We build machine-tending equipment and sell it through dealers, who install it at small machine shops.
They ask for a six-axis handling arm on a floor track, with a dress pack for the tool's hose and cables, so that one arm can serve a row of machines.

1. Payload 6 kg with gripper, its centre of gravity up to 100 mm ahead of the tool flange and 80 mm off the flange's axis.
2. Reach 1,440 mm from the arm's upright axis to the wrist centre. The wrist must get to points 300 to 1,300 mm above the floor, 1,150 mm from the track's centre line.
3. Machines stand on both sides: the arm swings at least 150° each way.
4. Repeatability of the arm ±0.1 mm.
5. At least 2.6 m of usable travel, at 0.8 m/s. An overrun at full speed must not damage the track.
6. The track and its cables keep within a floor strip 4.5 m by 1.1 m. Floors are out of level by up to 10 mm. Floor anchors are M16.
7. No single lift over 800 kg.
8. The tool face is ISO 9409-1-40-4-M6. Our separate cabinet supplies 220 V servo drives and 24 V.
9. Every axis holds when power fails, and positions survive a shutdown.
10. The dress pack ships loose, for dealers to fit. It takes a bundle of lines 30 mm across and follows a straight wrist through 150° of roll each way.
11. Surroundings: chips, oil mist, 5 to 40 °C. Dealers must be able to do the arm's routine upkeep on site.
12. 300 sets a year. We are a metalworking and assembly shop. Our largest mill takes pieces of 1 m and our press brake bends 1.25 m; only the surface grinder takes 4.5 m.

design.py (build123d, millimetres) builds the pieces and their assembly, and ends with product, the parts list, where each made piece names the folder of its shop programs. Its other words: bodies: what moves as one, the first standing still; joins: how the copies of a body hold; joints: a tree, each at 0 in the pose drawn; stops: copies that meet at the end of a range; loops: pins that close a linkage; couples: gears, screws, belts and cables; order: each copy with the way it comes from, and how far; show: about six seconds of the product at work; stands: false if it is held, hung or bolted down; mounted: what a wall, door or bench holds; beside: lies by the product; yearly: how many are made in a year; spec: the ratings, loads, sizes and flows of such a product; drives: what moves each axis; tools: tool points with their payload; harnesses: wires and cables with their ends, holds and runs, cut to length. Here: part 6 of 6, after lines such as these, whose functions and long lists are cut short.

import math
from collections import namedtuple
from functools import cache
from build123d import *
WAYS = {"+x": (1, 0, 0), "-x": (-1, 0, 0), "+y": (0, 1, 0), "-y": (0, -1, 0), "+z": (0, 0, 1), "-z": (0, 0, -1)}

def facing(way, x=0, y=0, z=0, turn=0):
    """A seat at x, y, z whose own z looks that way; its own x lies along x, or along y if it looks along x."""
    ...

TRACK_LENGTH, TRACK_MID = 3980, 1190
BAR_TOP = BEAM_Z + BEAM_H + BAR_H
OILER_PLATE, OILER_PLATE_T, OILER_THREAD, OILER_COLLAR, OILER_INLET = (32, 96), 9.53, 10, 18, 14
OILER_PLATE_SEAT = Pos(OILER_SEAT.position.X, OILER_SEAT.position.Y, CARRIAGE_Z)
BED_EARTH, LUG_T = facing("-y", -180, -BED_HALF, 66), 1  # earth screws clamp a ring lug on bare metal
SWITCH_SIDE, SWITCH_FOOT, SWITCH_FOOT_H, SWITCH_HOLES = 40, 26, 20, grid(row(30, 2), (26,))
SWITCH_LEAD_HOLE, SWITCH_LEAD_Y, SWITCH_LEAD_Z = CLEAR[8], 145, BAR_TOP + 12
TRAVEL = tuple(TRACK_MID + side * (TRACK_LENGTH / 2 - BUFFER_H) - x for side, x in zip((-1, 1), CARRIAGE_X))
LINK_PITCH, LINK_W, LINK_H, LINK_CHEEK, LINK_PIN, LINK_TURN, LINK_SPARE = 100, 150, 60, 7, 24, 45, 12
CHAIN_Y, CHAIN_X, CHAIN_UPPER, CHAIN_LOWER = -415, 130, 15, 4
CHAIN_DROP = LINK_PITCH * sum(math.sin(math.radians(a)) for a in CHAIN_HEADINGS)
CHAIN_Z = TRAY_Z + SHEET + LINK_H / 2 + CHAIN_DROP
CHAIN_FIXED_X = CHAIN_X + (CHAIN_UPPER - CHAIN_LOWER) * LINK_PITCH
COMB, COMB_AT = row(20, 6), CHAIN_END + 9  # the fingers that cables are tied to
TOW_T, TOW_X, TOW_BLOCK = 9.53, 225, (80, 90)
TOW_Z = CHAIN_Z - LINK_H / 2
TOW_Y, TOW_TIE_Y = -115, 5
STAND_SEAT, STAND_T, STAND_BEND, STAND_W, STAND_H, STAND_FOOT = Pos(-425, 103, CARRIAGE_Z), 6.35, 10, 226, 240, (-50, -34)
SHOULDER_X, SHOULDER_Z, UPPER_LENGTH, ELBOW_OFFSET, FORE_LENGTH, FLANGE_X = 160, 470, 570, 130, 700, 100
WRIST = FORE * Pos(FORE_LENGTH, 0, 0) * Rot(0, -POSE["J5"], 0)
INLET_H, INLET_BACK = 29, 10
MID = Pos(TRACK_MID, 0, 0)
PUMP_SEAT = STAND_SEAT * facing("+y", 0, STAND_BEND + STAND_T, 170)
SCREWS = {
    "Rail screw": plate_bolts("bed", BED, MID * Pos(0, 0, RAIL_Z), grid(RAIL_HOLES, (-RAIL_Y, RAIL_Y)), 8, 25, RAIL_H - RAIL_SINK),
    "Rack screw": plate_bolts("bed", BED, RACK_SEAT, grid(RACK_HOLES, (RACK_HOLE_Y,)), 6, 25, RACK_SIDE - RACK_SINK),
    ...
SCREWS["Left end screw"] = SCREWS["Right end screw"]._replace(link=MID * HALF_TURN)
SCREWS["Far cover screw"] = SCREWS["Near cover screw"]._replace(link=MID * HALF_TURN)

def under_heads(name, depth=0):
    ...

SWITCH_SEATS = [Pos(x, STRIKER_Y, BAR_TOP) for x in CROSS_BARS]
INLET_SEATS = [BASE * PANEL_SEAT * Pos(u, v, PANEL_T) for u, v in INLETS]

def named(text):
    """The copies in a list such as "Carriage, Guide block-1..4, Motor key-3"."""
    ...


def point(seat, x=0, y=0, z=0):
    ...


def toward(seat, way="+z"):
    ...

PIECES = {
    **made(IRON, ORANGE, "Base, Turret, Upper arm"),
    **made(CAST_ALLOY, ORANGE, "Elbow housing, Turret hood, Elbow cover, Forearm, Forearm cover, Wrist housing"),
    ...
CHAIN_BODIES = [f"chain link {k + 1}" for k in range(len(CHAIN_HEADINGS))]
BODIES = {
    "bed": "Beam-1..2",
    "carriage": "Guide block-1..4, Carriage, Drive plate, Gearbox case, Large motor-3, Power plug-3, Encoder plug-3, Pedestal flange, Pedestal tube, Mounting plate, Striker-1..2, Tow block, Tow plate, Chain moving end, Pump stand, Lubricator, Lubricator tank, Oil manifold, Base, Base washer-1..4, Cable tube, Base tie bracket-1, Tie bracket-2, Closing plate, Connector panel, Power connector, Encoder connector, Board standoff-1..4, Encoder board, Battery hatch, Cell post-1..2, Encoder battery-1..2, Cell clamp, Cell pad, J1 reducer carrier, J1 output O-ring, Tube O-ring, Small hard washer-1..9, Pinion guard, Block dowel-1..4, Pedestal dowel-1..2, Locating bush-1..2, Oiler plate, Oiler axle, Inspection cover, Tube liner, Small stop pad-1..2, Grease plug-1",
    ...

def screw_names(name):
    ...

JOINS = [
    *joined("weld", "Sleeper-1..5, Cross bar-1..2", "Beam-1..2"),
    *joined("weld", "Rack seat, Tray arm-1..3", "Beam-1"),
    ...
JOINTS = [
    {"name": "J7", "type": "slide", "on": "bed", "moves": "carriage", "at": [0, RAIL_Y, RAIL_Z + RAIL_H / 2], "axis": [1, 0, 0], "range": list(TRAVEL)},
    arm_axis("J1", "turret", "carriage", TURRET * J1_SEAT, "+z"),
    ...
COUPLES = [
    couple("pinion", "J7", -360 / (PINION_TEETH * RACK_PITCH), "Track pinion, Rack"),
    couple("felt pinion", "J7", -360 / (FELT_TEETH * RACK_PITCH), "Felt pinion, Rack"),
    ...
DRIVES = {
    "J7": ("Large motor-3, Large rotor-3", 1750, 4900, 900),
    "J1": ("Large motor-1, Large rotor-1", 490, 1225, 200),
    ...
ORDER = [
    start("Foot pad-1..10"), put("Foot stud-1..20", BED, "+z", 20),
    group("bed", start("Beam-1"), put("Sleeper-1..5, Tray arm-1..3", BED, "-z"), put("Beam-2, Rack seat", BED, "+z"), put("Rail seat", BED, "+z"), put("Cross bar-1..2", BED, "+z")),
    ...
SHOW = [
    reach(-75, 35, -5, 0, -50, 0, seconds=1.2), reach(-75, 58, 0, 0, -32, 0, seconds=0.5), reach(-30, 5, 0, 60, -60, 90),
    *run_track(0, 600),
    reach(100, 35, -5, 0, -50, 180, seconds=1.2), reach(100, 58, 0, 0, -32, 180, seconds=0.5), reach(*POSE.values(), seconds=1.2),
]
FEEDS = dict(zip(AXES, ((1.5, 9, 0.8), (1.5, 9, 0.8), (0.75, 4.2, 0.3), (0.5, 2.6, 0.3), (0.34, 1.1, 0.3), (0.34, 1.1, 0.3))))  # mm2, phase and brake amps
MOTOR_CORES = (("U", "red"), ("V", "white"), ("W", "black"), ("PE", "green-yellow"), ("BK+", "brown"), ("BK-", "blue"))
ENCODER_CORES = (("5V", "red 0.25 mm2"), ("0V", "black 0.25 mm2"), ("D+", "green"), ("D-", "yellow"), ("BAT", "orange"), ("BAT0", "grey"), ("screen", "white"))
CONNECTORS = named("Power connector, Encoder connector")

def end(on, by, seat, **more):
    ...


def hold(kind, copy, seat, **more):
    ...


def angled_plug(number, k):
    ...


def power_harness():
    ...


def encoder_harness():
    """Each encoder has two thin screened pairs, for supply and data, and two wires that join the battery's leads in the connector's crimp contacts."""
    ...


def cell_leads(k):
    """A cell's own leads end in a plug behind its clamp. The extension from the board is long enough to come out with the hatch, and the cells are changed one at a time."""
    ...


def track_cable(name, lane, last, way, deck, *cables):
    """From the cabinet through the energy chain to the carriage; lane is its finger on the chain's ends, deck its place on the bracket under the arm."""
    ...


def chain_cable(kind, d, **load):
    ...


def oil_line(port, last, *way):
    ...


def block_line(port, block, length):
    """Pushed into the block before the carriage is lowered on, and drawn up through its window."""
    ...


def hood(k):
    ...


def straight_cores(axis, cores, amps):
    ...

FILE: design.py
def arm_power_cables():
    """The first feeds J1 and J2 and earths the base, the second feeds the other four."""
    cores = [[net, contact, contact, f"{size.split()[-1]} {0.34 if 'BK' in net else max(FEEDS[net[:2]][0], 0.5)} mm2", amps] for net, start, _, size, amps in power_harness()["wires"] for contact in [start.removeprefix("base.")]]
    large = 2 * len(MOTOR_CORES)
    return chain_cable("9x1.5 + 2x2x0.34 screened", 14.5, cores=cores[:large] + [["PE", "PE", "PE", "green-yellow", 0]]), chain_cable("4x0.75 + 12x0.5 + 4x2x0.34 screened", 14, cores=cores[large:])


def earth_lug(name, on, way="-x"):
    face = under_heads(f"{name} screw", LUG_T)[0]
    return {"on": on, "by": f"ring M{SCREWS[f'{name} screw'].d}", "at": point(face), "out": list(WAYS[way]), "row": toward(face)}


def earth_lead(name, on, after, source, length, section):
    return {"name": name, "after": after, "ends": {"source": source, "lug": earth_lug(name, on)}, "runs": [["source", length, "lug"]], "wires": [["PE", "source.1", "lug.1", f"{section} mm2 green-yellow"]]}


def carriage_earth():
    """Through the energy chain and along the tow plate."""
    d, name = 6.5, "Carriage earth"
    tie = facing("+y", TOW_X, TOW_TIE_Y, TOW_Z + d / 2 + 0.5)
    harness = track_cable(name, 5, earth_lug(name, "Carriage-1", "-y"), [550, [-10, -335, TOW_Z + 10], [30, -295, TOW_Z + 6], [TOW_X - 15, -175, TOW_Z + 6], [TOW_X, -115, TOW_Z + 6], "plate", 172], None, chain_cable("1x6", d, cores=[["PE", "1", "1", "green-yellow", 0]]))
    harness["holds"]["plate"] = hold("tie", "Tow plate-1", tie)
    return harness | {"after": f"{name} screw-1"}


def switch_lead(k):
    """From the cabinet through the end plate to the terminals in the switch's foot."""
    side = 2 * k - 1
    outside = MID * facing(("+x", "-x")[k], side * (TRACK_LENGTH / 2 + 40), SWITCH_LEAD_Y, SWITCH_LEAD_Z)
    tail = SWITCH_SEATS[k] * facing("+y", 0, SWITCH_SIDE / 2 + SWITCH_FOOT, SWITCH_LEAD_Z - BAR_TOP)
    cores = straight_cores(f"Limit {k + 1}", (("24V", "brown"), ("0V", "blue"), ("out", "black")), 0.02)
    return {"name": f"Overtravel {k + 1}", "after": "Switch screw-1", "ends": {"switch": end(f"Overtravel switch-{k + 1}", "ferrule", tail), "cabinet": {"by": "open", "at": point(outside), "out": toward(outside)}},
            "runs": [["switch", 98, "cabinet"]], "cables": [{"kind": "3x0.34 cable", "d": 4.7, "from": "switch", "to": "cabinet", "cores": cores}]}


IN_CHAIN = round((CHAIN_UPPER + CHAIN_LOWER - 1) * LINK_PITCH + 2 * COMB_AT + math.pi * CHAIN_DROP / 2)
HARNESSES = [
    power_harness(),
    encoder_harness(),
    earth_lead("Base earth", "Base-1", "@panel", end(CONNECTORS[0], "ferrule", INLET_SEATS[0] * facing("-z", 0, 37, -INLET_BACK)), 300, 1.5),
    earth_lead("Bed earth", "Beam-1", "Bed earth screw-1", {"by": "open", "at": point(MID * BED_EARTH, -160, -40, 90), "out": [0, 1, 0]}, 205, 6),
    *cell_leads(0),
    *cell_leads(1),
    switch_lead(0),
    switch_lead(1),
    track_cable("Arm power", 3, hood(0), [350, [-52, -368, 328], [-76, -265, 324], "deck", 600, [-250, -10, 305], [-380, 50, 300], [-450, 52, 380]], (10.7, 48), *arm_power_cables()),
    track_cable("Arm encoders", 4, hood(1), [335, [-38, -356, 318], [-58, -250, 312], "deck", 528, [-230, 8, 336], [-380, 2, 335], [-428, 2, 400]], (-10.8, 49), chain_cable("6x2x0.5 + 6x2x0.14 screened", 13, amps=0.15)),
    track_cable("J7 power", 1, angled_plug(3, 0), [450, [-160, -352, 365]], None, chain_cable("4x1.5 + 2x0.5 screened", 11, cores=straight_cores("J7", MOTOR_CORES, 9))),
    track_cable("J7 encoder", 0, angled_plug(3, 1), [520, [-165, -346, 410]], None, chain_cable("2x2x0.14 + 2x0.25 screened", 7, cores=straight_cores("J7", ENCODER_CORES, 0.15))),
    track_cable("Lubricator", 2, end("Lubricator-1", "lead", PUMP_SEAT * facing("+x", 95, 10, 20)), [390, [-60, -400, 335], [-80, -290, 355], [-75, -190, 340], "deck", 365, [-180, -20, 340], [-240, 90, 365]], (-6.8, 38),
                chain_cable("2x0.5", 5, cores=straight_cores("Pump", (("24V", "brown"), ("0V", "blue")), 0.8))),
    carriage_earth(),
    block_line(0, 0, 330),
    block_line(1, 1, 258),
    block_line(2, 2, 790),
    block_line(3, 3, 740),
    oil_line(4, end("Lubricator-1", "fitting", PUMP_SEAT * facing("+y", 30, 35, 40)), 150, point(STAND_SEAT, 30, 20, 40)),
    oil_line(5, end("Oiler axle-1", "fitting", OILER_PLATE_SEAT * Pos(0, 0, OILER_INLET)), 370, [-350, 80, 255], [-285, 15, 262], [-240, -65, 295]) | {"after": "@oiler"},
]

product = {
    "name": "Six-axis handling arm, 6 kg, on a floor track",
    "yearly": 300,
    "pieces": PIECES,
    "bodies": {body: named(names) + [copy for name, bolts in SCREWS.items() if bolts.body == body for copy in screw_names(name)] for body, names in BODIES.items()},
    "joins": JOINS,
    "joints": JOINTS,
    # J1 to J3 meet their pads a degree past their ranges, and J4 its stop; J5 and J6 have the controller's limits only
    "stops": [{"joint": "J7", "at": end, "between": named(pair)} for end, pair in zip(TRAVEL, ("Carriage, Buffer-3", "Carriage, Buffer-1"))],
    "loops": [{"between": [CHAIN_BODIES[-1], "bed"], "at": [CHAIN_FIXED_X, CHAIN_Y, CHAIN_Z - CHAIN_DROP], "axis": [0, 1, 0]}],
    "couples": COUPLES,
    "drives": [{"joint": joint, "by": named(motor), "rated": rated, "peak": peak, "speed": speed, "brake": True} | ({"with": "J5"} if joint == "J6" else {}) for joint, (motor, rated, peak, speed) in DRIVES.items()],
    "tools": [{"on": "Tool flange-1", "at": point(WRIST, FLANGE_X), "payload_kg": 6}],
    "harnesses": HARNESSES,
    "order": ORDER,
    "show": SHOW,
    "stands": False,
    "mounted": named("Foot pad-1..10"),
    "beside": named("Retractor base, Spring channel, Outlet collar, Loop cover, Dress hose, Return spring, Spring seat, Wear ring-1..5, End sleeve, Sleeve band, End ring, Inlet sleeve, Inlet band, Cable insert, Inlet nut, Retractor screw-1..7, Hose holder-1..2, Pack plate, Flange adapter, Adapter dowel, Flange clamp, Swivel post, Pivot screw, Clamp screw"),
    "spec": {"grams": 864000},
}
